Hi Sam, we've got three licensed cannabis processors who want to stop filling pre-rolls by hand, and the first machines need to be on their floors this season. What they want is an inline eight-lane pre-roll machine: nested paper cones and milled flower go in; opened, weighed, filled, tamped, twisted, trimmed and sorted pre-rolls come out, bad ones kept apart from good. Cones are the usual 109 mm ones, 6 mm at the filter, 12 at the mouth. Doses go up to 2 g, and fluffy flower can take 25 cm³ for that. Aim for 3,500 an hour, each dose within 0.05 g. One person runs it, so the controls have to follow them from the loading end towards the discharge.

The rooms are tight: 4 m long and 1.4 m wide with the doors shut (the controls may stand out into the aisle), under a 2.75 m ceiling, and no more than 2 tonnes. They give us one 230 V single-phase 20 A outlet and dry air at 6.2 bar. Resin gets everywhere and they clean with alcohol, so whatever holds flower on its way to the cone should come out by hand for washing. Nobody may reach moving parts while it runs, and the electrics go by IEC 60204-1.

We'll build about 25 a year. Parts and labour need to stay under $130,000 a machine, and I can't pay for tooling before the first ones are sold. Our own shop welds, mills, turns, cuts and folds sheet, and has a router. Within an hour's drive there are people for moulding, casting, forging, spinning, 3D printing, gear cutting, heat treatment, rubber and anodising, and the usual automation distributors deliver in a week or two.

The designer's answer:

**Eight cones every eight seconds**

At 3,500 an hour, a row of eight has 8 × 3600 / 3500 = 8.2 s. Each job gets its own station, so only the slowest has to fit. That will be dosing: about 7 s for 2 g, or 0.3 g/s a lane.

The loads are small but awkward. A cone is thin paper, and 25 cm³ of flower must go into roughly 5.5 cm³ above the filter. The cone must be held round and supported from below while something presses hard from above.

**A straight belt, with the flower overhead**

A turntable is the obvious alternative. Nine stations with 643 mm carriers set tangentially need a ring at least 1.77 m across, against 1.4 m allowed. Set radially, with 120 mm of width for each station's tools, they still need about 1.6 m. A straight conveyor wins.

Two H100 toothed belts run on 40-tooth pulleys, with a carrier every ten teeth. One step is 127 mm, a quarter turn, and the shafts stand 16 steps apart. The head shaft's quarter turn also lays each row down for unloading.

Flower feeding and controls go in a cabinet on top. Beside a 1.25 m machine they would break the width limit, and flower falls by itself. The price is that canisters stand 2 m up.

**Moving the row**

Thirty-six carriers of about 1.6 kg make 58 kg. A 127 mm step in 0.5 s needs 2 m/s², so 118 N, plus about 170 N of friction at 0.3. At 81 mm radius that is 23 Nm. A 2.4 Nm servo through 50:1 at 75 % gives 90 Nm, and its 60 rpm just reaches the peak speed. The gearbox rides on the shaft and a rubber-bushed arm stops it turning, so no alignment is needed. Bar ends run in grooved HDPE tracks.

**Standing a paper cone under a press**

If the block carried the cone, tamping would wedge it. So the acetal block only guides, at least 0.3 mm wider than the cone, and the filter tip slides on a stainless skid plate. Six 12 × 20 mm anvil bars carry that plate between the conveyor's webs. A row at 8 × 33 N = 264 N, taken as one load at mid-span, gives 50 MPa.

Each tamping rod and needle is sprung: 11 N as fitted, 33 N after 8 mm of give. Within that travel, one overfilled cone can't take its neighbours' force. Four of the five lifts use a 1.27 Nm servo on a ball screw of 10 mm lead, which gives about 700 N and 500 mm/s, and have brakes. All lifts share 16 mm posts and the same yoke layout.

At the filler, 3 mm needles work the dose down through a funnel while a vibrator shakes it. An 8 mm rod can't do this: the cone is narrower than that below about 48 mm from the tip. The two later compactors do use 8 mm rods, and the control must hold them to about 70 of their 80 mm stroke.

**Opening, twisting and trimming**

Most short two-position moves are pneumatic, which the cost aim decides; servos go only to the conveyor and four lifts. The pick head swings 70° between the sloping stacks and the conveyor. With about 3.5 kg of jaws slid 0.12 m out, it must hold 4 Nm, plus about 1 Nm for slides and plates; the actuator gives 9. A 32 mm cylinder lowers the air tips that open the cones, with 380 N.

Eight hollow-shaft steppers, 42 mm wide on the 60 mm pitch, turn the twist fingers. They sit 65 mm in front of their screw, so this beam gets double-length bushes.

Shears would need eight fine gaps held by bars that have 0.2 mm of play. Instead, hardened knives chop against polyurethane pads, with 400 N shared by eight. Hoses take the offcuts to a filter.

**Weighing next to shaking feeders**

A 50 mm cell and a 28 mm gate pusher can't share a 60 mm lane. The lanes therefore alternate between two banks at 120 mm pitch. The cells stand on a 20 mm steel plate of about 49 kg, on four rubber dampers hung from the frame; the feeders stand on the cabinet floor. Each cup is a straight tube holding 40 cm³. Its gate is pushed open from outside, so no motor or cable bears on the cell.

**Sorting at the open end**

Cameras check each lane before filling. Eight pins push the finished row out onto hinged vee flaps, one a lane. A flap needs about 0.06 Nm against its own weight and gets 0.6. Rejects fall down a duct into a pan; good ones slide on down the chutes. The discharge pane leaves a slot of about 18 mm over the chutes. Fingertips could reach a flap, but its lip pushes with only 0.6 / 0.107 = 6 N.

**Frame and processes for 25 a year**

Aluminium profile would bolt together faster, but its slots hold resin. The frame is TIG-welded 50 × 50 × 5 tube in 304. The 5 mm wall takes M5 threads; M8 gets welded-in bushes. Six feet carry about 300 kg each.

To keep tooling down, most pieces are sawn, laser-cut, folded, turned, milled or routed. Four spun cones need a mandrel each, and the silicone jaw pads a small press mould. Cone blocks are machined from bar, not moulded. Guards are routed polycarbonate. Motors, screws, cells, cylinders and nearly all the controls are bought.

**Power, stops and cables**

Rated outputs add up to 2,350 W of servos, 1,440 W of DC supplies and 400 W of extractor: 4,190 W against 4,600. Two contactors cut the drives, feeders and gate pushers; the relay also dumps the air. Two stop buttons and eight hinge switches trigger it. Cables run under the cabinet roof, drop through grommets and hang in loops to the moving beams.

The screen hangs on a 50 × 4 tube reaching 1,740 mm. About 20 kg at its end gives some 60 MPa and 10 mm of sag.

**Building and cleaning**

The conveyor is built on a bench and slid in from the infeed end. Discharge, jaws, drive, denester and filler follow. Each bridge is set over real cones in wide holes, then dowelled. Weighing plate, cabinet, hoppers, screen, guards and cables come last. Canisters, feed trays and feed funnels leave by the cabinet's side doors; cups and hopper banks come off by thumb screws.

**Check against the brief**

- 3,500 an hour: to be tested; it hangs on feeding 2 g in 7 s, or faster with fluffy flower. The cup gate's two 25 mm strokes at 80 mm/s take 0.6 s more, which leaves at most 65 × (8.2 - 7 - 0.6) = 39 s for each stop to refill the eight canisters: too short. At 15 s a canister, fluffy flower must be fed in 8.2 - 0.6 - 120 / 65 = 5.7 s.
- 2 g doses: the cup holds them; packing them into the cone is to be tested.
- Within 0.05 g: to be tested; the cells resolve 0.002 g.
- Bad kept from good: missed in part. Bad cones and doses can be sorted out, but nothing inspects the finished twist or trim. A second row of cameras must check the tips after trimming; its place has to be worked out.
- Length: met, 3.48 m from chute to magazine. Width: met, 1.25 m over the handles. Height: met, 2.47 m at the arm's swivel.
- Mass: met on estimate, 1.8 t.
- Controls follow the operator: met; the arm swings 120° along the left side.
- 20 A outlet: to be tested; losses could use the margin if everything ran at once.
- Air: forces are worked below 6 bar, so pressure is met; flow to be tested.
- Washing by hand: missed in part. Needles and tamping rods need tools. The filling funnels, 60 mm tall, come out by hand once the hopper banks are off: from their plate to the needle tips there are 1135 - 1058 = 77 mm. Needles and separate rod tips must be held by thumb screws.
- No reach to moving parts: missed in part. The eight guard doors are switched, but the canister doors in front of the vibrating feeders are not, fingertips reach the flaps, and with the reject pan out an arm can go up its duct. Switches on the canister doors and the pan must trip the safety relay, and a cover must lengthen the chute slot until no finger reaches the flaps. At 18 mm high, the slot needs 120 mm for that; the two left chutes end 58 + 48 = 106 mm from the flaps and must grow. A strip must close the 20 mm gap under the chute bar, where fingers get in too. Each refill then stops the machine, which the 3,500 test must include.
- IEC 60204-1: missed on one point. The isolator is 2.05 m up and the limit is 1.9 m. It must come down onto the frame, below that limit. The rest is to be tested.
- $130,000: not costed. Pneumatics, shared lift parts and low-tooling processes serve it.
- No tooling before the first sales: missed by four spinning mandrels and one pad mould. For the first machines, the cones must be turned from bar and the pads cut from silicone block, which costs labour.

Other trade-offs: a canister holds about 65 fluffy 2 g doses, some nine minutes' work, and refilling needs a step. To prevent falls, that must be a platform with a handrail, and the aisle needs room for it. The two left chutes end 50 mm outside the frame and need their own bin.

The model below doesn't have any of these changes yet. Please hold back every machine until the switches, chute cover and strip, longer left chutes, platform and lower isolator are in.

design.py (build123d, millimetres) builds the pieces and their assembly, and ends with product, the parts list, where each made piece names the folder of its shop programs. Its other words: bodies: what moves as one, the first standing still; joins: how the copies of a body hold; joints: a tree, each at 0 in the pose drawn; stops: copies that meet at the end of a range; couples: gears, screws, belts and cables; followers: pushed along until they touch; springs: their two ends; cables: drawn only; order: each copy with the way it comes from, and how far; show: about six seconds of the product at work; beside: lies by the product; yearly: how many are made in a year; spec: the ratings, loads, sizes and flows of such a product; drives: what moves each axis; tools: tool points with their payload. Part 1 of 6:

FILE: design.py
"""Inline eight-lane pre-roll machine: denests paper cones, opens, weighs, fills, tamps, twists, trims and sorts them."""

import math
from collections import defaultdict
from contextlib import contextmanager
from functools import cache

from build123d import *


# x runs across the lanes, the product flows toward -y, and y = 0 is the frame's discharge face.

# ---- Frame and skin
TUBE, WALL, TUBE_R = 50, 5, 7
LENGTH, WIDTH, HEIGHT = 2920, 1100, 2350
SIDE_X, MID_Y = WIDTH / 2 - TUBE / 2, LENGTH / 2
END_Y = (TUBE / 2, LENGTH - TUBE / 2)
POST_Y = (660, 2170)
LONG, CROSS = LENGTH - 2 * TUBE, WIDTH - 2 * TUBE
FRAME_Z, WAIST_TOP, FRAME_TOP = 130, 640, 1910
SILL_Z, WAIST_Z, HEAD_Z = FRAME_Z + TUBE / 2, WAIST_TOP - TUBE / 2, FRAME_TOP - TUBE / 2
LOW_RAIL_Z, HIGH_RAIL_Z = 1030, 1235
STRUT_Y, NEWEL_Y, NEWEL_TOP = 980, 1430, 1420
BED_X = 350  # rails under the conveyor
PAD_W, PAD_L, PAD_T, PAD_HOLES = 35, 90, 12, (-25, 25)
SET_HOLE, DOWEL_D, DOWEL_L, SET_PLAY = 13, 5, 16, 3  # each station is set over the cones, then the bridges are dowelled
SPARE_PAD_Y = (350, 550)
FOOT_PLATE_T = 20
SKIRT_T, SKIRT_Z = 2, 120
SKIRT_HOLES, END_SKIRT_HOLES = (-1380, -690, 0, 690, 1380), (-470, 470)
PANE_T, PANE_Z, PANE_H, DOOR_GAP = 6, 645, 1260, 12
DOOR_W, SHORT_DOOR_W, DOOR_EDGE = 752, 660, 3
HINGE_Z, HINGE_PIVOT, HINGE_FIX, HINGE_LEAF = (805, 1730), (22, 12.5), 22, (55, 30)
HANDLE_Z, HANDLE_SPAN, HANDLE_IN, HANDLE_OUT = 735, 600, 105, 40
DOOR_STOP_IN = 60
PANE_SCREW_Z = (675, 1270, HEAD_Z)
INFEED_STOP = (400, 1500)  # stop button beside the magazine

# ---- Top cabinet
DECK_T, ROOF_T, RIB_Y, WALL_Y = 5, 3, 200, 1436
CAB_Z, CAB_TOP = FRAME_TOP + DECK_T, HEIGHT - ROOF_T
PANEL_T, PANEL_DEPTH, PANEL_H, PANEL_PITCH, PANEL_GAP = 1.5, 20, 439, 740, 4
PANEL_Z = (FRAME_TOP + HEIGHT) / 2
PANEL_Y = [MID_Y + k * PANEL_PITCH for k in (-1.5, -0.5, 0.5, 1.5)]
LATCH_Y, LATCH_Z = 283, 182
END_SEAM_X, END_PANEL_W = 275, 266
ISOLATOR, END_LATCH_X, LOCK_UP = (-445, 2050), 200, 45
CABLE_LANE, CABLE_WAY = (-283, 2283), (76, 28)  # middle and size of the cables' way under the roof
ROOF_HOLES = (-1300, -650, 0, 650, 1300)
ROOF_RAIL_X, ROOF_RAIL_Y, ROOF_TUBE = (-460, -160), (930, 2750), 25
DECK_BOLT_X = (-300, 300)
TOWER = (-370, 150)
BOARD_PLATE_Y = {"drives": 375, "controls": 1060, "air": 2545}
PLATE_FOOT_HOLES = (-250, 0, 250)
SERVO_DRIVE_Y = [-275 + 60 * k for k in range(5)]
STEP_DRIVE_Y = [35 + 36 * k for k in range(8)]
DIN_Z, DIN_HOLES = (90, 230), (-290, 290)
BOARD_W, BOARD_H, BOARD_T = 120, 80, 1.6
BOARD_HOLES = [(x, y) for x in (-55, 55) for y in (-35, 35)]
BOARD_OUTPUT_X, BOARD_SUPPLY, BOARD_CONTROL = (-36, -12, 12, 36), (-36, 32), (24, 32)
BOARD_AT = [(-220, 90), (-220, 220)]

# ---- Swing arm and console
SWIVEL, SWIVEL_BOLT, ARM_Z = (80, 1820), 50, 2430
ARM_D, ARM_WALL, ARM_REACH, ARM_R, ARM_BEARING, ARM_END_Z = 50, 4, 1740, 150, 35, 1445
SCREEN_W, SCREEN_H, SCREEN_Z, VESA = 420, 322, 1735, 100
SCREEN_CORNER, SCREEN_LAMP = 20, (115, -142)
CLAMP_Z = (1475, 1850)
BUTTON_BOX_W, BUTTON_BOX_H, BUTTON_BOX_D, BUTTON_BOX_Z = 324, 130, 70, 1362
BUTTON_X = (0, 85)
SHELF_Z = 1275

# ---- Conveyor: two H100 timing belts (12.7 pitch) on 40-tooth pulleys, one carrier every ten teeth
LANES, LANE_PITCH = 8, 60
LANE_X = [(k - (LANES - 1) / 2) * LANE_PITCH for k in range(LANES)]
TOOTH, TEETH, STEP, STEPS = 12.7, 40, 127, 16
CENTRES = STEP * STEPS
HEAD_Y, SHAFT_Z, SHAFT_D = 310, 830, 30
PULLEY_R, BELT_T, BELT_W, BELT_X, CLEAT_H = 80.15, 2.35, 25.4, 272, 8
CARRIER_R = PULLEY_R + BELT_T + CLEAT_H
CARRIER_W, CARRIER_T, CARRIER_L = 25, 6, 643
BLOCK_W, BLOCK_H, BLOCK_L, EAR_T, EAR_L = 30, 40, 500, 8, 580
BLOCK_BORES = ((9.7, 14), (9.1, 28), (8.3, BLOCK_H))  # 0.3 clear of the cone, so that tamping can't wedge it; steps in place of a taper
BLOCK_MOUTH = 18  # lead-in for the falling cone
EAR_HOLE, BLOCK_GROWTH = 5.1, 1  # one ear has a slot, along which the acetal grows and shrinks on its steel bar
CONE_L, CONE_TIP, CONE_MOUTH = 109, 6, 12
SKID_R, SKID_T, SKID_HALF, SKID_SCREW_X = 72, 3, 225, 180
CONE_Z = SHAFT_Z + SKID_R
WEB_X, WEB_T, WEB_R = 302, 10, 86
GUIDE_X, GUIDE_T, GUIDE_IN, GUIDE_OUT, GROOVE_DEPTH, END_GUIDE_L = WEB_X + WEB_T, 30, 55, 135, 10, 190
GUIDE_BOLT_Z, TAKE_UP = 70, 4
GUIDE_HOLES = [s * y for s in (-1, 1) for y in (160, 478, 538, 732, 792)]
END_GUIDE_HOLES = [(y, s * GUIDE_BOLT_Z) for y in (40, 155) for s in (-1, 1)]
BEARING_HOLES = [(y, z) for y in (-41.5, 41.5) for z in (-41.5, 41.5)]  # UCF206, 83 square
ANVIL_W, ANVIL_H = 12, 20
TIE_D, TIE_Y, STAND_Y = 25, (250, 600, 1135, 1670), (600, 1670)
WINDOWS = ((310, 540), (660, 1075), (1195, 1610), (1730, 1830))
STAND_X, STAND_T, STAND_HOLES = 345, 10, ((-40, 680), (40, 680))
DRIVE_X, KEY_X = 358, (7 - BELT_X, BELT_X - 7, 420)
GEARBOX_HOLES = [(y, z) for y in (-48, 48) for z in (-48, 48)]
TORQUE_ARM, TORQUE_BUSH_D, TORQUE_BUSH_L = 158, 20, 16
EJECT_BACK, EJECT_BAR_T, EJECT_TIP, EJECT_PIN_D, EJECT_STROKE = 17, 6, 62, 4, 65  # measured from the head shaft
TRAY_W, TRAY_L, TRAY_START, SLIDE_ANGLE = 640, 660, 210, 25
TRAY_Y = [TRAY_START + TRAY_L / 2 + k * (TRAY_L + 2) for k in (0, 3, 1, 2)]

# ---- Stations, in carrier steps from the head shaft
TRIM_Y, TWIST_Y, AUX_Y, TAMP_Y, FILL_Y, CAMERA_Y, SHAPE_Y, LOAD_Y = (HEAD_Y + k * STEP for k in (2, 4, 6, 8, 11, 13, 14, 16))
TWIST_OFFSET = 65
BRIDGE_Y = (TWIST_Y + TWIST_OFFSET, AUX_Y, TAMP_Y)
LEG_X, LEG_T, LEG_W = 488, 10, 90
LEG_Z = LOW_RAIL_Z + TUBE / 2 + PAD_T
HIGH_FOOT_Z = HIGH_RAIL_Z + TUBE / 2 + PAD_T
ANGLE, ANGLE_T, ANGLE_HOLE = 50, 5, 30
HOOD_W, HOOD_T, HOOD_TOP, TALL_HOOD_TOP, HOOD_H, SLIM_HOOD_H, HOOD_SCREW_Y = 130, 1.5, 1440, 1600, 115, 75, 40
FIELD_BOX_X, SENSOR_X, DROP_X, TWIST_DROP_X = 150, -120, 230, -60
SENSOR_GAP = 4.5  # over the beam at rest: more than the stop rings give when a lift runs into them
BEAM_Z, FILL_BEAM_Z, BEAM_T, BEAM_W, BEAM_L = 1135, 1335, 20, 50, 630
YOKE_UP, YOKE_T, YOKE_W = 45, 20, 70
POST_X = (-290, 290)
TAMP_STROKE, TWIST_STROKE, FILL_STROKE, SHAPE_STROKE, LEAD = 80, 60, 200, 50, 10
TOOL_Z = 1022
NUT_HOLES = [(x, y) for x in (-13.4, 13.4) for y in (-13.4, 13.4)]  # SFU1610 and LMK16UU flanges, PCD 38
STOOL_HOLES = [(x, y) for x in (-42, 42) for y in (-20, 20)]
STOOL_H = 76
SERVO_HOLES = [(x, y) for x in (-24.75, 24.75) for y in (-24.75, 24.75)]  # 60 mm servo flange, PCD 70
BIG_SERVO_HOLES = [(x, y) for x in (-31.8, 31.8) for y in (-31.8, 31.8)]  # 80 mm servo flange, PCD 90
FIELD_BOX_HOLES = (FIELD_BOX_X - 60, FIELD_BOX_X + 60)
SPRING_L = 30
TWIST_MOTOR_HOLES = [(x, y) for x in (-15.5, 15.5) for y in (-15.5, 15.5)]  # NEMA 17
GRIPPER_HOLES, FINGER_X, FINGER_STROKE = (-11, 11), 11, 8
JAW_Z, JAW_Y, JAW_BAR_W, JAW_BAR_T, JAW_T = 1028, 30, 16, 12, 8
CHEEK_X, CHEEK_T, PICK_CHEEK_X = GUIDE_X + GUIDE_T, 10, 270
CHEEK_BOLTS, RAM_HOLES = (-30, 30), ((-10, -10), (10, 10))
CLAMP_X, CLAMP_STROKE, CLAMP_TOE_Z, PICK_X, PICK_STROKE = 17, 10, 971, 16, 10
BAR_GUIDE_T, BAR_GUIDE_HOLES = 6, (-16, 16)
HOLDER_X, CUT_PAD_D, CUT_PAD_T, BLADE_SET = 20, 16, 5, 1
CUT_Z, CUT_STROKE, BLADE_T, BLADE_EDGE, BLADE_BACK, BLADE_L, BLADE_HOLES = 1000, 15, 2, 14.5, 30, 22, (-6, 6)
CAMERA_Z, CAMERA_HOLES = 1230, (10, 35)

# ---- Weighing and filling
GAP_Y, SADDLE_BOLTS, SADDLE_ROD_Y, SADDLE_ROD_Z, SADDLE_T = 135, (165, 205), 110, 1060, 6
FILL_SIDE_X = 320
HOPPER_PLAY = 1  # a hopper bank slides in between the welded sides, and is drawn against one of them
# A spun cone is its bore, its largest radius, its height, its lip and its wall
FUNNEL, FUNNEL_Z, FUNNEL_PLATE_Z, SHELF_T = (9.5, 28, 60, 0, 1), CONE_Z + CONE_L + 2.5, 1048, 10
FUNNEL_PLATE_HOLES, HOPPER_PLATE_HOLES = (-30, 30), (55, 95)
VIBRATOR_X, VIBRATOR_HOLES = 258, (-28, 28)
HOPPER_Y, HOPPER_Z, HOPPER_D, HOPPER_CONE_H, HOPPER_TOP, HOPPER_PLATE_Z, HOPPER_OUT = 75, 1500, 50, 45, 1720, 1513, 132
DROP_D, DROP_R, DROP_ANGLE, DROP_DOWN, DROP_SLANT = 22, 66, 30, 295, 96
HOPPER_CONE = (DROP_D - 2, HOPPER_D / 2, HOPPER_CONE_H, 8, 1)
CRADLE_Y, CRADLE_Z, CRADLE_BOLT_Y, DAMPER_X = 310, 1680, (315, 355), 280
WEIGH_Z, WEIGH_T, WEIGH_W, WEIGH_L, WEIGH_WINDOW = 1730, 20, 620, 670, 104
BANK_X = LANE_X[::2]
CELL_Y, CELL_L, CELL_H, CELL_HOLES, PAN_HOLES = 125, 150, 70, (20, 130), (15, 39)
CUP_Z, CUP_D, CUP_L, CUP_PIVOT, CUP_GATE_X, CUP_GATE_SWING = 1762, 30, 65, (-18, 48), 45, 35
PUSHER_Y, PUSHER_L, PUSHER_UP, PUSHER_HOLES, PUSHER_GAP, PUSHER_STROKE = 106, 85, 21, (15, 70), 1.5, 25
FEED_FUNNEL, FEED_FUNNEL_Z = (18, 38, 135, 0, 1), CUP_Z + CUP_L + 3
FEEDER_Y, FEEDER_H, FEEDER_HOLES, TRAY_FOOT_T, TRAY_FOOT_HOLES = 185, 65, (-72, 72), 3, [(-33, -35), (33, -35)]
CANISTER_Y, CANISTER_D, CANISTER_CONE_H, CANISTER_H, CANISTER_BORE = 205, 110, 88, 145, 24
CANISTER_CONE = (CANISTER_BORE, CANISTER_D / 2, CANISTER_CONE_H, 10, 1.5)
SPOUT_D, SPOUT_L, SPOUT_PILOT, SPOUT_GATE_H, SPOUT_STROKE = 27, 13, 34, 12, 28
SEAT_H, SEAT_T, SEAT_HALF, SEAT_FOOT_X, SEAT_HOLE_Y = 92, 3, 275, 295, (25, 46)

# ---- Denester and magazine
PIVOT_Z, MAGAZINE_SLOPE, PICK_STROKE_Z, PICK_REST, HOLD_S = 1140, 20, 150, -25, 219
STOP_S, STOP_X, STOP_W = -32, 7.5, 12  # the comb that the stacks slide down to
STACK_S = PICK_REST + PICK_STROKE_Z + STOP_S + JAW_BAR_T / 2
LANE_S, LANE_L, MAGAZINE_BAR_S, MAGAZINE_BAR_W = 255, 650, (320, 540), 30
STACK_RAIL_S, STACK_RAIL_T, STACK_RAIL_VEE = 105, 5, 2
DENEST_STAND_Y, DENEST_X, ARM_X, SLIDE_X = LOAD_Y + 220, STAND_X + STAND_T, 325, 300
DROP_GUIDE_Z, SWING_HOLES, SLIDE_HOLES, CARRIAGE_HOLES = 1033, [(y, z) for y in (-25, 25) for z in (-20, 20)], (-42, 142), (-12, 12)
PICK_TIE_Y, SWING_TIE = 62, (-92, 10)

# ---- Discharge
CHUTE_Z, CHUTE_SLOPE, CHUTE_TOP, CHUTE_L, SHORT_CHUTE_L, SHORT_CHUTES = 678, 30, 42, 365, 100, 2
TROUGH_W, TROUGH_H, TROUGH_T, TROUGH_FLOOR, TROUGH_MOUTH = 59, 13, 1.5, 10, 30
CHUTE_BAR_T, CHUTE_SLOT = 12, 23  # the slot over the chute passes a pre-roll; neither it nor the one under the bar passes a hand
GATE_FROM, GATE_L, GATE_PIVOT, GATE_DROP, GATE_TIP, FLAP_H = 48, 130, 155, 25, 50, 27
GATE_HOLES, GATE_MOTOR_X = (-14, 14), 21
CHUTE_CHEEK_X, CHUTE_BOLT_X = 255, (-282, 282)
TOTE, TOTE_H = (110, -300), 305
DUCT_W, DUCT_L, DUCT_Z, REJECT_PAN_Y = 490, 150, (125, 620), 170

# ---- Services
MAINS, AIR_INLET, INLET_Z, INLET_T = (470, 145), (470, 2700), 150, 3
SUCTION, SUCTION_D, SUCTION_TOP, SUCTION_PORT_R = (-437, 470), 75, 1060, 23
EXTRACTOR, EXTRACTOR_H, EXTRACTOR_HOLES = (-330, 430), 340, [(x, y) for x in (-130, 130) for y in (-165, 165)]
FAN_CUTOUT = 125
WELD_BUSH_D, WELD_BUSH_L, WELD_CHAMFER = 14, 12, 1.5  # every M8 in a tube wall
SMALL_GROMMET = 10

STEEL, ALUMINIUM, ACETAL = "stainless steel 304", "aluminium 6061-T6", "acetal (POM)"
X, Y, Z = Vector(1, 0, 0), Vector(0, 1, 0), Vector(0, 0, 1)
CUT = Mode.SUBTRACT
DRILL_POINT = 0.3
PITCH = {2.5: 0.45, 3: 0.5, 4: 0.7, 5: 0.8, 6: 1, 8: 1.25, 10: 1.5, 12: 1.75, 20: 2.5}


def sin(angle):
    return math.sin(math.radians(angle))


def cos(angle):
    return math.cos(math.radians(angle))


# ======================================================================== features


def box(x0, x1, y0, y1, z0, z1, mode=Mode.ADD):
    with Locations((x0, y0, z0)):
        Box(x1 - x0, y1 - y0, z1 - z0, align=(Align.MIN,) * 3, mode=mode)


def rods(d, starts, way, length, mode=Mode.ADD):
    with Locations(*[Plane(start, z_dir=way).location for start in starts]):
        Cylinder(d / 2, length, align=(Align.CENTER, Align.CENTER, Align.MIN), mode=mode)


def rod(d, start, way, length, mode=Mode.ADD):
    rods(d, [start], way, length, mode)


def holes(d, starts, way, depth):
    rods(d, starts, way, depth, CUT)


def outline(corners, plane):
    """A sketch through (u, v) corners; a third number rounds its corner."""
    with BuildSketch(plane) as sketch:
        Polygon(*[c[:2] for c in corners], align=None)
        for radius in {c[2] for c in corners if len(c) > 2}:
            rounded = [c for c in corners if c[2:] == (radius,)]
            fillet([v for v in sketch.vertices() if any(math.hypot(v.X - c[0], v.Y - c[1]) < 1e-5 for c in rounded)], radius)
    return sketch.sketch


def prism(corners, plane, depth, mode=Mode.ADD):
    extrude(outline(corners, plane), amount=depth, dir=plane.z_dir, mode=mode)


def oblong(u0, u1, v0, v1, *radius):
    return [(u0, v0, *radius), (u1, v0, *radius), (u1, v1, *radius), (u0, v1, *radius)]


def mirrored(half):
    """A whole outline from its half on the +u side."""
    return half + [(-c[0], *c[1:]) for c in reversed(half)]


def turned(profile, mode=Mode.ADD):
    """A solid of revolution about z through (radius, z) corners."""
    revolve(outline(profile, Plane.XZ), Axis.Z, mode=mode)


def hexagon(across, z, height, mode=Mode.ADD):
    with BuildSketch(Plane.XY.offset(z)) as sketch:
        RegularPolygon(across / 2, 6, major_radius=False)
    extrude(sketch.sketch, amount=height, mode=mode)


def beside(line, distance):
    """The corners of a line that runs at this distance to the left of the given one."""
    ways = [(Vector(*b[:2]) - Vector(*a[:2])).normalized() for a, b in zip(line, line[1:])]
    lefts = [Vector(-w.Y, w.X) for w in ways]
    pairs = zip([lefts[0], *lefts], [*lefts, lefts[-1]])
    return [tuple(Vector(*p[:2]) + (a + b) * (distance / (1 + a.dot(b))))[:2] for p, (a, b) in zip(line, pairs)]


def folded(line, thick, radius, plane, depth):
    """Bent sheet: one face follows the line, the metal lies to its left, and each corner has this inside radius."""
    back, front = beside(line, thick), list(line)
    for k in range(1, len(line) - 1):
        a, b, c = line[k - 1 : k + 2]
        left = (b[0] - a[0]) * (c[1] - b[1]) > (b[1] - a[1]) * (c[0] - b[0])
        front[k], back[k] = (*b, radius + thick * left), (*back[k], radius + thick * (not left))
    prism(front + back[::-1], plane, depth)


def pan(width, height, depth, thick=PANEL_T):
    """A sheet on z = 0 with four flanges folded up, and a relief at each corner."""
    relief = 2 * thick + 2
    folded([(-width / 2, depth), (-width / 2, 0), (width / 2, 0), (width / 2, depth)], thick, thick, Plane.XZ.offset(relief - height / 2), height - 2 * relief)
    folded([(-height / 2, depth), (-height / 2, 0), (height / 2, 0), (height / 2, depth)], thick, thick, Plane.YZ.offset(relief - width / 2), width - 2 * relief)


def tube(way, length, size=TUBE, wall=WALL, radius=TUBE_R):
    """Square hollow section, centred on the origin."""
    with BuildSketch(Plane(way * (-length / 2), x_dir=Y if way.X else X, z_dir=way)) as sketch:
        RectangleRounded(size, size, radius)
        RectangleRounded(size - 2 * wall, size - 2 * wall, radius - wall, mode=CUT)
    extrude(sketch.sketch, amount=length, dir=way)


def wall_holes(d, face, spots):
    """Holes through the one wall of a frame tube that faces this way."""
    holes(d, [Vector(spot) + face * (TUBE / 2) for spot in spots], -face, WALL + 1)


def tie_rod(d, length, thread, depth):
    """A round bar along x, tapped at both ends."""
    rod(d, (-length / 2, 0, 0), X, length)
    for side in (-1, 1):
        holes(thread, [(side * length / 2, 0, 0)], X * -side, depth)


def cone_radius(small, large, height, z):
    return small + (large - small) * z / height


def cone_line(bore, large, height, lip, thick):
    """The inside of a spun cone, from its axis outward."""
    return [(0, thick), (bore / 2, thick), (large - thick, height - lip)] + [(large - thick, height)] * bool(lip)


def spun(bore, large, height, lip, thick):
    """A spun cone that stands on its small end; the wall runs out into the bore without a ledge, and the lip is a cylinder."""
    inside = cone_line(bore, large, height, lip, thick)
    faces = [[line[1], *[(*c, radius) for c in line[2:-1]], line[-1]] for line, radius in ((beside(inside, -thick), 3 * thick), (inside, 2 * thick))]
    turned([(bore / 2, 0), *faces[0], *faces[1][::-1]])


def cone_seat(cone, z):
    """The hole whose edge carries a spun cone at this height."""
    (small, _), (large, height) = beside(cone_line(*cone), -cone[-1])[1:3]
    return 2 * cone_radius(small, large, height, z)


def slots(d, play, spots, plane, depth):
    """Slots along the plane's first axis, which let a screw move by play each way."""
    with BuildSketch(plane) as sketch:
        with Locations(*spots):
            SlotCenterToCenter(2 * play, d)
    extrude(sketch.sketch, amount=depth, mode=CUT)


def wire_grip(reach, height, wire, radius):
    with BuildLine(Plane.YZ) as way:
        FilletPolyline((0, 0), (reach, 0), (reach, height), (0, height), radius=radius)
    with BuildSketch(Plane.XZ) as section:
        Circle(wire / 2)
    sweep(section.sketch, path=way.line)


def trough(length):
    """One lane of grooved sheet along y, with the underside of its groove on z = 0."""
    half = [(TROUGH_FLOOR / 2, 0), (TROUGH_MOUTH / 2, TROUGH_H - TROUGH_T), (TROUGH_W / 2, TROUGH_H - TROUGH_T)]
    folded([(-u, v) for u, v in reversed(half)] + half, TROUGH_T, TROUGH_T, Plane.XZ.offset(-length), length)


# ======================================================================== parts list

pieces = {}


def listed(name, entry):
    def register(make):
        make = cache(make)
        make.piece, pieces[name] = name, entry
        return make

    return register


def made(name, material=STEEL, finish=None, **words):
    finish = finish or ("aluminium" if "aluminium" in material else "stainless steel")
    return listed(name, {"folder": name.lower().replace(" ", "_"), "material": material, "finish": finish, **words})


def bought(name, sold_as, finish, grams=None, material="steel", **words):
    return listed(name, {"bought": sold_as, "finish": finish, "material": material, **({"grams": grams} if grams else {}), **words})


def threads(d, starts, way, length, male=False, pitch=None):
    return [{"male": male, "d": d, "pitch": pitch or PITCH[d], "from": list(s), "to": list(Vector(s) + way * length)} for s in starts]


# Stainless fasteners: head diameter (or across flats), head height and key. On moving and shaking parts they go in with thread locker.
HEADS = {
    "ISO4762": ("Cap screw", {2.5: (4.5, 2.5, 2), 3: (5.5, 3, 2.5), 4: (7, 4, 3), 5: (8.5, 5, 4), 6: (10, 6, 5), 8: (13, 8, 6), 10: (16, 10, 8)}),
    "ISO7380": ("Button screw", {3: (5.7, 1.65, 2), 4: (7.6, 2.2, 2.5), 5: (9.5, 2.75, 3), 6: (10.5, 3.3, 4), 8: (14, 4.4, 5)}),
    "ISO4017": ("Hex bolt", {6: (10, 4, 0), 8: (13, 5.3, 0), 10: (16, 6.4, 0)}),
    "ISO4026": ("Set screw", {3: (0, 0, 1.5), 4: (0, 0, 2), 5: (0, 0, 2.5), 6: (0, 0, 3)}),
}
CAP, BUTTON, HEX, SET = HEADS


def screw_body(norm, d, length, z=0):
    """The underside of the head lies at z."""
    head, high, key = HEADS[norm][1][d]
    rod(d, (0, 0, z), -Z, length)
    if norm == CAP:
        rod(head, (0, 0, z), Z, high)
    elif norm == BUTTON:
        turned([(0, z), (head / 2, z), (head / 2, z + high * 0.3), (key * 0.65, z + high), (0, z + high)])
    elif norm == HEX:
        hexagon(head, z, high)
    if key:
        hexagon(key, z + high, -(high * 0.55 or d / 2), CUT)


@cache
def screw(norm, d, length):
    @listed(f"{HEADS[norm][0]} M{d}x{length}", {"bought": f"{norm} M{d}x{length}", "finish": "stainless steel", "material": STEEL})
    def make_screw():
        with BuildPart() as part:
            screw_body(norm, d, length)
        return part.part

    return make_screw


WASHERS = {5: (10, 1), 6: (12, 1.6), 8: (16, 1.6), 10: (20, 2)}  # outside, thickness


@cache
def sems(norm, d, length):
    """A screw that is sold with its washer captive under the head; the washer bears on z = 0."""
    kind, (outside, thick) = HEADS[norm][0], WASHERS[d]
    sold_as = f"{kind.lower()} M{d} x {length} with captive washer {outside} x {thick}, ISO 10644"

    @bought(f"{kind} with washer M{d}x{length}", sold_as, "stainless steel", material=STEEL, threads=threads(d, [(0, 0, 0)], -Z, length - thick, True))
    def make_sems():
        with BuildPart() as part:
            rod(outside, (0, 0, 0), Z, thick)
            screw_body(norm, d, length, thick)
        return part.part

    return make_sems


# ======================================================================== frame: 50 x 50 x 5 tube, TIG welded

BAY_A, BAY_B = (TUBE, POST_Y[0] - TUBE / 2), (POST_Y[0] + TUBE / 2, POST_Y[1] - TUBE / 2)
FILL_RAIL, STUB_RAIL, HIGH_RAIL = (BAY_B[0], FILL_Y - GAP_Y), (FILL_Y + GAP_Y, BAY_B[1]), (BAY_B[0], NEWEL_Y - TUBE / 2)
DOORS = ((POST_Y[0], -1, SHORT_DOOR_W), (POST_Y[0], 1, DOOR_W), (POST_Y[1], -1, DOOR_W), (POST_Y[1], 1, DOOR_W))
DOOR_STOP_Y = [y + way * (width - DOOR_STOP_IN) for y, way, width in DOORS]
POST_Z = (WAIST_TOP + FRAME_TOP - TUBE) / 2


def span(ends):
    return ends[1] - ends[0]


def middle(ends):
    return (ends[0] + ends[1]) / 2


@made("Corner post")
def make_corner_post():
    with BuildPart() as part:
        tube(Z, FRAME_TOP - FRAME_Z)
        wall_holes(5, -Y, [(0, 0, z - middle((FRAME_Z, FRAME_TOP))) for z in PANE_SCREW_Z])
    return part.part


@made("Sill")
def make_sill():
    with BuildPart() as part:
        tube(Y, LONG)
        wall_holes(5, X, [(0, y, 0) for y in SKIRT_HOLES])
        wall_holes(22, -Z, [(0, 0, 0)])  # room for the middle foot's stud
    return part.part


@made("Waist rail")
def make_waist_rail():
    with BuildPart() as part:
        tube(Y, LONG)
        wall_holes(5, X, [(0, y, 0) for y in SKIRT_HOLES])
    return part.part


@made("Head rail")
def make_head_rail():
    with BuildPart() as part:
        tube(Y, LONG)
        wall_holes(5, X, [(0, y - MID_Y, 0) for y in DOOR_STOP_Y])
        wall_holes(WELD_BUSH_D, -X, [(0, FILL_Y + s * y - MID_Y, 0) for s in (-1, 1) for y in CRADLE_BOLT_Y])
    return part.part


@made("Bed rail")
def make_bed_rail():
    with BuildPart() as part:
        tube(Y, LONG)
    return part.part


@made("Cross tube")
def make_cross_tube():
    with BuildPart() as part:
        tube(X, CROSS)
    return part.part


@made("End tube")
def make_end_tube():
    with BuildPart() as part:
        tube(X, CROSS)
        wall_holes(5, -Y, [(x, 0, 0) for x in END_SKIRT_HOLES])
    return part.part


@made("Chute tube")
def make_chute_tube():
    with BuildPart() as part:
        tube(X, CROSS)
        wall_holes(5, -Y, [(x, 0, 0) for x in END_SKIRT_HOLES])
        wall_holes(WELD_BUSH_D, Z, [(x, 0, 0) for x in CHUTE_BOLT_X])
    return part.part


@made("Lintel")
def make_lintel():
    with BuildPart() as part:
        tube(X, CROSS)
        wall_holes(5, -Y, [(0, 0, 0)])
    return part.part


@made("Deck tube")
def make_deck_tube():
    with BuildPart() as part:
        tube(X, CROSS)
        wall_holes(WELD_BUSH_D, Z, [(x, 0, 0) for x in DECK_BOLT_X])
    return part.part


@made("Leg")
def make_leg():
    with BuildPart() as part:
        tube(Z, WAIST_Z - SILL_Z - TUBE)
    return part.part


@made("Door post")
def make_door_post():
    with BuildPart() as part:
        tube(Z, FRAME_TOP - TUBE - WAIST_TOP)
        wall_holes(5, X, [(0, s * HINGE_PIVOT[1], z + t * HINGE_FIX - POST_Z) for z in HINGE_Z for s in (-1, 1) for t in (-1, 1)])
        for face in (X, -X):
            wall_holes(SMALL_GROMMET, face, [(0, s * HINGE_PIVOT[1], HINGE_Z[1] - POST_Z) for s in (-1, 1)])  # leads of the door switches
    return part.part


@made("Strut")
def make_strut():
    with BuildPart() as part:
        tube(Z, LOW_RAIL_Z - TUBE / 2 - WAIST_TOP)
    return part.part


@made("Newel")
def make_newel():
    with BuildPart() as part:
        tube(Z, NEWEL_TOP - LOW_RAIL_Z - TUBE / 2)
    return part.part


@made("Newel cap")
def make_newel_cap():
    with BuildPart() as part:
        prism(oblong(-TUBE / 2, TUBE / 2, -TUBE / 2, TUBE / 2, TUBE_R), Plane.XY, 3)
    return part.part


@made("End bay rail")
def make_end_bay_rail():
    with BuildPart() as part:
        tube(Y, span(BAY_A))
    return part.part


@made("High rail")
def make_high_rail():
    with BuildPart() as part:
        tube(Y, span(HIGH_RAIL))
    return part.part


@made("Low rail")
def make_low_rail():
    with BuildPart() as part:
        tube(Y, span(FILL_RAIL))
        wall_holes(WELD_BUSH_D, X, [(0, FILL_Y - y - middle(FILL_RAIL), 0) for y in SADDLE_BOLTS])
    return part.part


@made("Stub rail")
def make_stub_rail():
    with BuildPart() as part:
        tube(Y, span(STUB_RAIL))
        wall_holes(WELD_BUSH_D, X, [(0, FILL_Y + y - middle(STUB_RAIL), 0) for y in SADDLE_BOLTS])
    return part.part


@made("Weld bush")
def make_weld_bush():
    """Welded into a tube's wall, where 5 mm is too little for the thread; the seam fills the chamfer and is dressed flush."""
    r = WELD_BUSH_D / 2
    with BuildPart() as part:
        turned([(4, -WELD_BUSH_L), (r, -WELD_BUSH_L), (r, -WELD_CHAMFER), (r - WELD_CHAMFER, 0), (4, 0)])
    return part.part


@made("Station pad")
def make_station_pad():
    with BuildPart() as part:
        box(-PAD_W / 2, PAD_W / 2, -PAD_L / 2, PAD_L / 2, 0, PAD_T)
        holes(8, [(0, y, 0) for y in PAD_HOLES], Z, PAD_T)
        holes(DOWEL_D, [(0, 0, 0)], Z, PAD_T)
    return part.part


@made("Foot plate")
def make_foot_plate():
    with BuildPart() as part:
        prism(oblong(-TUBE / 2, TUBE / 2, -TUBE / 2, TUBE / 2, TUBE_R), Plane.XY, FOOT_PLATE_T)
        holes(20, [(0, 0, 0)], Z, FOOT_PLATE_T)
    return part.part


@bought("Levelling foot", "stainless levelling foot M20 x 120, base 80", "stainless steel", 620, STEEL, threads=threads(20, [(0, 0, 150)], -Z, 105, True))
def make_levelling_foot():
    with BuildPart() as part:
        turned([(0, 0), (40, 0), (40, 8), (18, 24), (13, 30), (10, 30), (10, 150), (0, 150)])
        hexagon(24, 30, 12)
    return part.part


@bought("Nut M20", "ISO4032 M20", "stainless steel", material=STEEL)
def make_nut_m20():
    with BuildPart() as part:
        hexagon(30, 0, 18)
        holes(20, [(0, 0, 0)], Z, 18)
    return part.part


@made("Conveyor stand")
def make_conveyor_stand():
    top = SHAFT_Z - WAIST_TOP
    with BuildPart() as part:
        prism(mirrored([(80, 0), (80, 40, 10), (20, top + 25, 15)]), Plane.YZ, STAND_T)
        holes(11, [(0, 0, top)], X, STAND_T)
        holes(10, [(0, y, z - WAIST_TOP) for y, z in STAND_HOLES], X, STAND_T)
    return part.part


@made("Drive stand")
def make_drive_stand():
    """Holds the end of the gearbox's torque arm"""
    pin = SHAFT_Z - TORQUE_ARM - WAIST_TOP
    with BuildPart() as part:
        prism(mirrored([(45, 0), (45, 12, 5), (18, pin + 20, 12)]), Plane.YZ, STAND_T)
        holes(10, [(0, 0, pin)], X, STAND_T)
    return part.part


@made("Reject duct")
def make_reject_duct():
    """One half of the shaft down which the rejects fall from the flaps into their pan"""
    with BuildPart() as part:
        folded([(-DUCT_W / 2, DUCT_L / 2), (-DUCT_W / 2, 0), (DUCT_W / 2, 0), (DUCT_W / 2, DUCT_L / 2)], 1.5, 1.5, Plane.XY, span(DUCT_Z))
    return part.part


@bought("Reject pan", "stainless food pan GN 1/1, 530 x 325 x 100", "stainless steel", 1300, STEEL)
def make_reject_pan():
    """Stands on the floor under the duct, and is drawn out beneath the skirt"""
    with BuildPart() as part:
        with BuildSketch():
            RectangleRounded(480, 275, 30)
        with BuildSketch(Plane.XY.offset(100)):
            RectangleRounded(504, 299, 30)
        loft()
        prism(oblong(-265, 265, -162.5, 162.5, 25), Plane.XY.offset(99), 1)
        with BuildSketch(Plane.XY.offset(1)):
            RectangleRounded(478, 273, 29)
        with BuildSketch(Plane.XY.offset(100)):
            RectangleRounded(502, 297, 29)
        loft(mode=CUT)
    return part.part


@made("Tray slide")
def make_tray_slide():
    with BuildPart() as part:
        prism([(0, 0), (SLIDE_ANGLE, 0), (SLIDE_ANGLE, 3), (3, 3), (3, SLIDE_ANGLE), (0, SLIDE_ANGLE)], Plane.XZ.offset(-LONG / 2 + 2), LONG - 4)
    return part.part


@made("Inlet plate")
def make_inlet_plate():
    """Welded to the sill; takes the cord's gland or the air coupling"""
    with BuildPart() as part:
        prism([(-30, -30, 8), (CROSS / 2 - MAINS[0], -30), (CROSS / 2 - MAINS[0], 30), (-30, 30, 8)], Plane.XY, INLET_T)
        holes(20.5, [(0, 0, 0)], Z, INLET_T)  # M20 panel hole
    return part.part


def bulkhead(name, sold_as, finish, material):
    @bought(name, sold_as, finish, material=material, threads=threads(20, [(0, 0, 1)], Z, 11, True, 1.5))
    def make_bulkhead():
        with BuildPart() as part:
            turned([(0, -26), (8, -26), (11, -21), (11, -5), (10, -5), (10, 12), (0, 12)])
            hexagon(24, -5, 5)
            holes(12.2, [(0, 0, -26)], Z, 38)
        return part.part

    return make_bulkhead


make_cord_gland = bulkhead("Cord gland", "cable gland M20 x 1.5 with cord clamp, IP68", "black plastic", "PA6")
make_air_coupling = bulkhead("Air coupling", "bulkhead air coupling M20 x 1.5, 1/2 inch inlet, for 12 mm tube", "chrome", "brass")


@bought("Lock nut", "lock nut M20 x 1.5", "chrome", material="brass", threads=threads(20, [(0, 0, 0)], Z, 4, False, 1.5))
def make_lock_nut():
    with BuildPart() as part:
        hexagon(24, 0, 4)
        holes(20, [(0, 0, 0)], Z, 4)
    return part.part


@bought("Mains plug", "mains plug NEMA L6-20, 230 V 20 A, with earth pin", "black plastic", 130, "PA6")
def make_mains_plug():
    with BuildPart() as part:
        turned([(0, 0), (9, 0), (22, 25), (22, 75), (0, 75)])
        with Locations((0, 0, 83)), PolarLocations(11, 3):
            Box(1.6, 8, 16)
    return part.part


SHELF_SPAN = POST_Y[0] + TUBE / 2 - 10


@made("Extractor shelf")
def make_extractor_shelf():
    """Lies across the two lowest cross tubes, and is cut back round the reject duct"""
    duct_x, duct_y = -DUCT_W / 2 - 5 - EXTRACTOR[0], TUBE + DUCT_L + 10
    with BuildPart() as part:
        prism([(-160, 10), (duct_x, 10), (duct_x, duct_y, 8), (160, duct_y), (160, SHELF_SPAN), (-160, SHELF_SPAN)], Plane.XY, 6)
        holes(6, [(x, EXTRACTOR[1] + y, 0) for x, y in EXTRACTOR_HOLES], Z, 6)
    return part.part


SUCTION_AT = (SUCTION[0] - EXTRACTOR[0], SUCTION[1] - EXTRACTOR[1])


@bought("Extractor", "extractor 230 V 400 W with dust filter, thermal fuse and lip-sealed 75 mm inlet", "#c8ccd0 paint", 24000)
def make_extractor():
    with BuildPart() as part:
        box(-150, 150, -180, 180, 0, 4)
        prism(oblong(-150, 150, -150, 150, 12), Plane.XY.offset(4), EXTRACTOR_H - 4)
        box(-156, -150, -120, 120, 30, 200)
        holes(SUCTION_D, [(*SUCTION_AT, EXTRACTOR_H)], -Z, 30)
        holes(6.6, [(x, y, 0) for x, y in EXTRACTOR_HOLES], Z, 4)
    return part.part


EXTRACTOR_Z = SILL_Z + TUBE / 2 + 6
SUCTION_Z = EXTRACTOR_Z + EXTRACTOR_H - 30


SIDE_DECK_Z, SIDE_DECK_T = WAIST_TOP - 12, 3
CORNER_DROPS = [(s * 450, y + 80) for y in POST_Y for s in (-1, 1)]
DECK_GROMMETS = {-1: CORNER_DROPS[:1], 1: [MAINS, AIR_INLET]}


def side_deck(side):
    """Welded between waist rail and bed rail, it keeps an arm that reaches under the skirt from the conveyor"""
    box(*sorted((side * (BED_X + TUBE / 2), side * CROSS / 2)), TUBE + 2, LENGTH - TUBE - 2, 0, SIDE_DECK_T)
    holes(40, [(x, y, 0) for x, y in DECK_GROMMETS[side]], Z, SIDE_DECK_T)


@made("Left deck")
def make_left_deck():
    with BuildPart() as part:
        side_deck(-1)
        holes(SUCTION_D + 2, [(*SUCTION, 0)], Z, SIDE_DECK_T)
    return part.part


@made("Right deck")
def make_right_deck():
    with BuildPart() as part:
        side_deck(1)
    return part.part


@bought("Filter sock", "lift-out filter sock 60 x 400 with a sprung collar", "#e8e4d8 paint", 40, "felt")
def make_filter_sock():
    """Catches the offcuts under the suction cap, where a hand reaches them through the door"""
    with BuildPart() as part:
        turned([(0, -400), (30, -400), (30, -10), (SUCTION_D / 2 - 2, -10), (SUCTION_D / 2 - 2, 0), (29, 0), (29, -399), (0, -399)])
    return part.part


@bought("Suction pipe", "antistatic suction pipe 75 x 2.5, cut to length", "black plastic", material="PP")
def make_suction_pipe():
    with BuildPart() as part:
        turned(oblong(SUCTION_D / 2 - 2.5, SUCTION_D / 2, 0, SUCTION_TOP - SUCTION_Z))
    return part.part


SUCTION_PORTS = [(SUCTION_PORT_R * cos(a), SUCTION_PORT_R * sin(a)) for a in range(0, 360, 360 // LANES)]


@made("Suction cap", ACETAL, "white plastic")
def make_suction_cap():
    with BuildPart() as part:
        turned([(0, -12), (SUCTION_D / 2 - 3.7, -12), (SUCTION_D / 2 - 2.7, -11), (SUCTION_D / 2 - 2.7, 0), (SUCTION_D / 2, 0), (SUCTION_D / 2, 8), (0, 8)])
        holes(12, [(x, y, -12) for x, y in SUCTION_PORTS], Z, 20)
    return part.part


@made("Crumb tray")
def make_crumb_tray():
    with BuildPart() as part:
        pan(TRAY_W, TRAY_L, 25)
    return part.part


WIRE_GRIP = (40, 100, 6, 12)  # reach, height, wire, bend radius


@made("Wire grip")
def make_wire_grip():
    """On the crumb trays and the canisters"""
    with BuildPart() as part:
        wire_grip(*WIRE_GRIP)
    return part.part


# ======================================================================== skirts, doors and panes


@made("Side skirt")
def make_side_skirt():
    with BuildPart() as part:
        box(0, SKIRT_T, -LENGTH / 2, LENGTH / 2, 0, WAIST_TOP - SKIRT_Z)
        holes(5.5, [(0, y, z - SKIRT_Z) for y in SKIRT_HOLES for z in (SILL_Z, WAIST_Z)], X, SKIRT_T)
    return part.part


@made("End skirt")
def make_end_skirt():
    with BuildPart() as part:
        box(-WIDTH / 2 - SKIRT_T, WIDTH / 2 + SKIRT_T, -SKIRT_T, 0, 0, WAIST_TOP - SKIRT_Z)
        holes(5.5, [(x, 0, z - SKIRT_Z) for x in END_SKIRT_HOLES for z in (SILL_Z, WAIST_Z)], -Y, SKIRT_T)
    return part.part


def door_pane(width):
    """y runs from the middle of the hinge post, z from the pane's lower edge."""
    notches = [c for z in reversed(HINGE_Z) for c in ((DOOR_EDGE, z - PANE_Z + 52), (25.5, z - PANE_Z + 52, 5), (25.5, z - PANE_Z - 52, 5), (DOOR_EDGE, z - PANE_Z - 52))]
    prism(oblong(DOOR_EDGE, width, 0, PANE_H, 3) + notches, Plane.YZ.offset(-PANE_T / 2), PANE_T)
    holes(6, [(-PANE_T / 2, HINGE_LEAF[0], z - PANE_Z + s * HINGE_LEAF[1]) for z in HINGE_Z for s in (-1, 1)], X, PANE_T)
    holes(7, [(-PANE_T / 2, width - HANDLE_IN, HANDLE_Z - PANE_Z + z) for z in (0, HANDLE_SPAN)], X, PANE_T)


@made("Door", "PC", "clear")
def make_door():
    with BuildPart() as part:
        door_pane(DOOR_W)
    return part.part


@made("Short door", "PC", "clear")
def make_short_door():
    with BuildPart() as part:
        door_pane(SHORT_DOOR_W)
    return part.part


END_PANE_HALF = WIDTH / 2 + DOOR_GAP - 2
END_PANE_HOLES = [(s * SIDE_X, z) for s in (-1, 1) for z in PANE_SCREW_Z] + [(0, HEAD_Z)]


@made("Discharge pane", "PC", "clear")
def make_discharge_pane():
    slot, inside, outside = CHUTE_Z + CHUTE_SLOT - PANE_Z, CHUTE_CHEEK_X - 6, CHUTE_CHEEK_X + 12
    with BuildPart() as part:
        prism(mirrored([(inside, slot, 4), (inside, 76, 4), (outside, 76, 4), (outside, 0), (END_PANE_HALF, 0, 3), (END_PANE_HALF, PANE_H, 3)]), Plane.XZ, PANE_T)
        holes(7, [(x, 0, z - PANE_Z) for x, z in END_PANE_HOLES], -Y, PANE_T)
    return part.part


@made("Infeed pane", "PC", "clear")
def make_infeed_pane():
    window = PIVOT_Z + (LENGTH - LOAD_Y) * sin(MAGAZINE_SLOPE) / cos(MAGAZINE_SLOPE) - PANE_Z
    with BuildPart() as part:
        prism(oblong(-END_PANE_HALF, END_PANE_HALF, 0, PANE_H, 3), Plane.XZ, PANE_T)
        prism(oblong(-250, 250, window - 15, window + 20, 8), Plane.XZ, PANE_T, CUT)
        holes(22.5, [(INFEED_STOP[0], 0, INFEED_STOP[1] - PANE_Z)], -Y, PANE_T)  # IEC 60947 22.5 mm panel hole
        holes(7, [(x, 0, z - PANE_Z) for x, z in END_PANE_HOLES], -Y, PANE_T)
    return part.part


LEAF_HOLES = [(DOOR_GAP + PANE_T, HINGE_LEAF[0], s * HINGE_LEAF[1]) for s in (-1, 1)]


def door_hinge(name, sold_as):
    px, py = HINGE_PIVOT

    @bought(f"{name} body", sold_as, "#b9bec4 paint", 260, "zinc")
    def make_body():
        with BuildPart() as part:
            box(0, px, 1, 24, -37, 37)
            rod(23, (px, py, -37), Z, 74)
            rod(6, (px, py, -47), Z, 94)
            holes(5.5, [(0, py, s * HINGE_FIX) for s in (-1, 1)], X, 12)
            holes(9.5, [(12, py, s * HINGE_FIX) for s in (-1, 1)], X, 25)
        return part.part

    @bought(f"{name} leaf", sold_as, "#b9bec4 paint", 220, "zinc", threads=threads(5, LEAF_HOLES, X, 9))
    def make_leaf():
        with BuildPart() as part:
            prism([(18, 26), (30, 26), (30, 76, 4), (18, 76)], Plane.XY.offset(-50), 100)
            for z in (-50, 37.5):
                box(18, 30, py, 26, z, z + 12.5)
                rod(23, (px, py, z), Z, 12.5)
            holes(6.1, [(px, py, -47.5)], Z, 95)
            holes(5, LEAF_HOLES, X, 9)
        return part.part

    return make_body, make_leaf


make_hinge_body, make_hinge_leaf = door_hinge("Hinge", "friction torque hinge with closing detent")
make_door_switch_body, make_door_switch_leaf = door_hinge("Door switch", "safety hinge switch 24 V, two contacts")


HANDLE = "tubular door handle 600, with end supports"


@bought("Handle tube", HANDLE, "black paint", 190, "aluminium")
def make_handle_tube():
    with BuildPart() as part:
        rod(26, (0, 0, 0), Z, HANDLE_SPAN - 40)
    return part.part


@bought("Handle end", HANDLE, "chrome", 70, "zinc", threads=threads(6, [(0, 0, 0)], X, 14))
def make_handle_end():
    with BuildPart() as part:
        rod(30, (HANDLE_OUT, 0, -20), Z, 40)
        fillet(part.edges().filter_by(GeomType.CIRCLE), 2)
        rod(18, (0, 0, 0), X, HANDLE_OUT)
        holes(6, [(0, 0, 0)], X, 14)
    return part.part


@bought("Door stop", "rubber buffer 20 x 12 with M5 stud", "grey rubber", 8, "rubber", threads=threads(5, [(0, 0, 0)], -Z, 6, True))
def make_door_stop():
    with BuildPart() as part:
        turned([(0, -6), (2.5, -6), (2.5, 0), (10, 0), (10, DOOR_GAP - 2), (8, DOOR_GAP), (0, DOOR_GAP)])
    return part.part


# ======================================================================== top cabinet

STATION_DROPS = [(340, y) for y in (*BRIDGE_Y, SHAPE_Y)] + [(-190, BRIDGE_Y[0])]
CELL_DROPS = [(-s * 400, FILL_Y + s * 340) for s in (1, -1)]
FILL_DROP = (400, FILL_Y - 400)
FLOOR_DROPS = [*STATION_DROPS, *CORNER_DROPS, *CELL_DROPS, FILL_DROP, MAINS, AIR_INLET]
TOWER_HOLES = (-26, 26)


def banks(x, y):
    """The same place in both weighing banks, which face each other across the filling station."""
    return [(x, FILL_Y + y), (-x, FILL_Y - y)]

@made("Cabinet floor")
def make_cabinet_floor():
    with BuildPart() as part:
        box(-WIDTH / 2, WIDTH / 2, 0, LENGTH, 0, DECK_T)
        holes(cone_seat(FEED_FUNNEL, CAB_Z - FEED_FUNNEL_Z), [(*p, 0) for x in BANK_X for p in banks(x, HOPPER_Y)], Z, DECK_T)  # seats of the feed funnels
        holes(40, [(x, y, 0) for x, y in FLOOR_DROPS], Z, DECK_T)
        holes(SMALL_GROMMET, [(*TOWER, 0)], Z, DECK_T)
        holes(9, [(x, y, 0) for x in DECK_BOLT_X for y in POST_Y], Z, DECK_T)
        holes(5, [(25, y + dy, 0) for y in BOARD_PLATE_Y.values() for dy in PLATE_FOOT_HOLES], Z, DECK_T)
        holes(5.5, [(TOWER[0] + x, TOWER[1], 0) for x in TOWER_HOLES], Z, DECK_T)
        holes(5, [(*p, 0) for x in BANK_X for y in FEEDER_HOLES for p in banks(x, FEEDER_Y + y)], Z, DECK_T)
        holes(5, [(*p, 0) for s in (-1, 1) for y in SEAT_HOLE_Y for p in banks(s * SEAT_FOOT_X, CANISTER_Y + y)], Z, DECK_T)
    return part.part


@made("Floor rib")
def make_floor_rib():
    """Stiffens the floor under a row of feeders"""
    with BuildPart() as part:
        tube(X, CROSS - 4)
    return part.part


def cable_window(margin):
    return oblong(-CABLE_WAY[0] / 2 - margin, CABLE_WAY[0] / 2 + margin, -CABLE_WAY[1] / 2 - margin, CABLE_WAY[1] / 2 + margin, 3)


@made("Cabinet wall")
def make_cabinet_wall():
    """Shuts the mains gear off from the canisters, from floor to roof and from stud to stud"""
    top = CAB_TOP - CAB_Z - 2
    with BuildPart() as part:
        folded([(-18, top), (0, top), (0, 0)], 2, 2, Plane.YZ.offset(-CROSS / 2), CROSS)
        prism(cable_window(6), Plane((CABLE_LANE[0], 0, CABLE_LANE[1] - CAB_Z), x_dir=X, z_dir=Y), 2, CUT)
    return part.part


@bought("Cable entry", "split clip-in cable entry frame for an 88 x 40 cut-out, with foam seal, IP54", "black plastic", 60, "PA6")
def make_cable_entry():
    with BuildPart() as part:
        prism(cable_window(16), Plane.XY, 8)
        prism(cable_window(6), Plane.XY.offset(-5), 5)
        prism(cable_window(0), Plane.XY.offset(-5), 13, CUT)
    return part.part


CABLE_SHELF_Y = (WALL_Y + 14, 2000)


@made("Cable shelf")
def make_cable_shelf():
    """Hangs from the swivel tubes and carries the cables over the canisters; z = 0 is the middle of their way"""
    half, low = CABLE_WAY[0] / 2 + 8, -CABLE_WAY[1] / 2 - 1
    with BuildPart() as part:
        folded([(-half, CAB_TOP - TUBE - CABLE_LANE[1]), (-half, low), (half, low)], 2, 2, Plane.XZ.offset(-CABLE_SHELF_Y[1]), span(CABLE_SHELF_Y))
    return part.part


@made("Lock keeper")
def make_lock_keeper():
    """The cam of a cabinet door's lock turns in behind it"""
    with BuildPart() as part:
        folded([(-3, 22), (-3, 0), (25, 0)], 3, 3, Plane.YZ.offset(-25), 50)
    return part.part


EARTH_L, EARTH_Z, SILL_EARTH_Z, FRAME_EARTH = 14, 2000, CAB_Z + TUBE / 2, (400, TUBE, HEAD_Z)
MAIN_EARTH_Y, DOOR_EARTH_IN, DOOR_EARTH_Y, PANEL_EARTH_Y = 1280, 60, 100, 80


@bought("Earth stud", "earth weld stud M6 x 14 with ring terminal, serrated washer and nut", "brass", 8, STEEL)
def make_earth_stud():
    with BuildPart() as part:
        turned([(0, 0), (6, 0), (6, 3), (3, 3), (3, EARTH_L), (0, EARTH_L)])
        hexagon(10, 3, 5)
    return part.part


@made("Cabinet corner")
def make_cabinet_corner():
    with BuildPart() as part:
        tube(Z, CAB_TOP - CAB_Z)
    return part.part


@made("Cabinet stud")
def make_cabinet_stud():
    with BuildPart() as part:
        tube(Z, CAB_TOP - CAB_Z - 2 * TUBE)
    return part.part


LATCH_HOLES = [y + s * LATCH_Y - MID_Y for y in PANEL_Y for s in (-1, 1)]


@made("Cabinet sill")
def make_cabinet_sill():
    with BuildPart() as part:
        tube(Y, LONG)
        wall_holes(5, X, [(0, y, PANEL_Z - LATCH_Z - CAB_Z - TUBE / 2) for y in LATCH_HOLES])
    return part.part


@made("Cabinet eave")
def make_cabinet_eave():
    with BuildPart() as part:
        tube(Y, LONG)
        wall_holes(5, X, [(0, y, PANEL_Z + LATCH_Z - CAB_TOP + TUBE / 2) for y in LATCH_HOLES])
        wall_holes(5, Z, [(0, y, 0) for y in ROOF_HOLES])
    return part.part


@made("Swivel tube")
def make_swivel_tube():
    with BuildPart() as part:
        tube(X, CROSS)
        wall_holes(WELD_BUSH_D, Z, [(SWIVEL[0] + s * SWIVEL_BOLT, 0, 0) for s in (-1, 1)])
    return part.part


SWIVEL_HOLES = [(x, y) for x in (-SWIVEL_BOLT, SWIVEL_BOLT) for y in (-SWIVEL_BOLT, SWIVEL_BOLT)]


@made("Roof")
def make_roof():
    with BuildPart() as part:
        box(-WIDTH / 2, WIDTH / 2, 0, LENGTH, 0, ROOF_T)
        holes(5.5, [(s * SIDE_X, MID_Y + y, 0) for s in (-1, 1) for y in ROOF_HOLES], Z, ROOF_T)
        holes(9, [(SWIVEL[0] + x, SWIVEL[1] + y, 0) for x, y in SWIVEL_HOLES], Z, ROOF_T)
        holes(40, [(*SWIVEL, 0)], Z, ROOF_T)
    return part.part


@made("Roof rail")
def make_roof_rail():
    with BuildPart() as part:
        tube(Y, span(ROOF_RAIL_Y) - ROOF_TUBE, ROOF_TUBE, 2, 3)
    return part.part


@made("Roof rail end")
def make_roof_rail_end():
    with BuildPart() as part:
        tube(X, span(ROOF_RAIL_X) + ROOF_TUBE, ROOF_TUBE, 2, 3)
    return part.part


def side_panel():
    pan(PANEL_PITCH - PANEL_GAP, PANEL_H, PANEL_DEPTH)
    holes(16.5, [(s * LATCH_Y, t * LATCH_Z, 0) for s in (-1, 1) for t in (-1, 1)], Z, PANEL_T)


@made("Side panel")
def make_side_panel():
    with BuildPart() as part:
        side_panel()
    return part.part


def cabinet_door(width, lock_x, sill):
    pan(width - PANEL_GAP, PANEL_H, PANEL_DEPTH)
    holes(19.3, [(lock_x, PANEL_Z - sill - LOCK_UP, 0)], Z, PANEL_T)


@made("Canister door")
def make_canister_door():
    """One on each side; the canisters and feed trays go in and out here."""
    with BuildPart() as part:
        cabinet_door(PANEL_PITCH, LATCH_Y, CAB_Z + TUBE)
    return part.part


END_PANEL_X = END_SEAM_X + PANEL_GAP / 2 + END_PANEL_W / 2


@made("End panel")
def make_end_panel():
    with BuildPart() as part:
        pan(END_PANEL_W, PANEL_H, PANEL_DEPTH)
    return part.part


@made("Vent panel")
def make_vent_panel():
    """The two right-hand panels of the electrical bay, for the fan and its outlet."""
    with BuildPart() as part:
        side_panel()
        prism(oblong(-FAN_CUTOUT / 2, FAN_CUTOUT / 2, -FAN_CUTOUT / 2, FAN_CUTOUT / 2), Plane.XY, PANEL_T, CUT)
    return part.part


def filter_grille(depth):
    prism(oblong(-75, 75, -75, 75, 6), Plane.XY, 6)
    box(-FAN_CUTOUT / 2, FAN_CUTOUT / 2, -FAN_CUTOUT / 2, FAN_CUTOUT / 2, -depth, 0)
    with GridLocations(1, 12, 1, 9):
        Box(112, 6, 2 * depth, mode=CUT)


@bought("Cabinet fan", "clip-in filter fan 24 V 6 W, 125 mm cut-out", "#c8ccd0 plastic", 450, "ABS")
def make_cabinet_fan():
    with BuildPart() as part:
        filter_grille(60)
    return part.part


@bought("Outlet filter", "clip-in outlet filter, 125 mm cut-out", "#c8ccd0 plastic", 150, "ABS")
def make_outlet_filter():
    with BuildPart() as part:
        filter_grille(22)
    return part.part


@made("Isolator panel")
def make_isolator_panel():
    with BuildPart() as part:
        pan(END_PANEL_W, PANEL_H, PANEL_DEPTH)
        holes(22.5, [(ISOLATOR[0] + END_PANEL_X, PANEL_Z - ISOLATOR[1], 0)], Z, PANEL_T)  # IEC 60947 22.5 mm panel hole
    return part.part


@made("End door")
def make_end_door():
    with BuildPart() as part:
        cabinet_door(2 * END_SEAM_X, END_LATCH_X, CAB_Z)
    return part.part


@made("Rating plate", "aluminium 5052-H32")
def make_rating_plate():
    with BuildPart() as part:
        prism(oblong(-50, 50, -28, 28, 3), Plane.XY, 1)
    return part.part


@bought("Panel latch", "panel fastener M5 with a slotted head and a spacing shank", "chrome", 35, threads=threads(5, [(0, 0, 0)], -Z, 6, True))
def make_panel_latch():
    with BuildPart() as part:
        turned([(0, -6), (2.5, -6), (2.5, 0), (8, 0), (8, PANEL_DEPTH), (13, PANEL_DEPTH), (13, PANEL_DEPTH + 3), (11, PANEL_DEPTH + 5), (0, PANEL_DEPTH + 5)])
        box(-7, 7, -1, 1, PANEL_DEPTH + 2, PANEL_DEPTH + 5, CUT)
    return part.part


CAM_LOCK, LOCK_GRIP, CAM_T = "quarter-turn cabinet lock M19 x 1 with detent, grip 28", 28, 3


@bought("Door lock", CAM_LOCK, "chrome", 35, "zinc", threads=threads(19, [(0, 0, -1)], -Z, 17, True, 1))
def make_door_lock():
    with BuildPart() as part:
        turned([(6.05, 0.2 - LOCK_GRIP), (9.5, 0.2 - LOCK_GRIP), (9.5, 0), (14, 0), (14, 4), (12, 6), (8.05, 6), (8.05, 0.95), (6.05, 0.95)])
    return part.part


@bought("Lock barrel", CAM_LOCK, "chrome", 25, "zinc", threads=threads(5, [(0, 0, 0.2 - LOCK_GRIP - CAM_T)], Z, 10))
def make_lock_barrel():
    with BuildPart() as part:
        turned([(0, -LOCK_GRIP), (6, -LOCK_GRIP), (6, 1), (8, 1), (8, 6), (0, 6)])
        box(-4, 4, -4, 4, 0.2 - LOCK_GRIP - CAM_T, -LOCK_GRIP)
        box(-1, 1, -5, 5, 2, 6, CUT)
        holes(5, [(0, 0, 0.2 - LOCK_GRIP - CAM_T)], Z, 10)
    return part.part


@bought("Lock cam", "lock cam 36 long with lead-in, for an 8 mm square", "zinc steel", 15)
def make_lock_cam():
    with BuildPart() as part:
        prism(oblong(-9, 9, -36, 9, 6), Plane.XY.offset(-LOCK_GRIP - CAM_T), CAM_T)
        box(-4.05, 4.05, -4.05, 4.05, -LOCK_GRIP - CAM_T, -LOCK_GRIP, CUT)
    return part.part


@bought("Door lock nut", "hexagon nut M19 x 1", "chrome", 6, "brass", threads=threads(19, [(0, 0, 0)], Z, 4, False, 1))
def make_door_lock_nut():
    with BuildPart() as part:
        hexagon(24, 0, 4)
        holes(19, [(0, 0, 0)], Z, 4)
    return part.part


PIN_HINGE = "weld-on friction torque hinge 8 x 80"


def hinge_pin():
    rod(8, (0, 0, -40), Z, 40)
    rod(4, (0, 0, 0), Z, 30)


@bought("Cabinet hinge pin", PIN_HINGE, "stainless steel", 22, STEEL)
def make_cabinet_hinge_pin():
    with BuildPart() as part:
        hinge_pin()
        box(-16, -1, 2, 4, -40, 0)
    return part.part
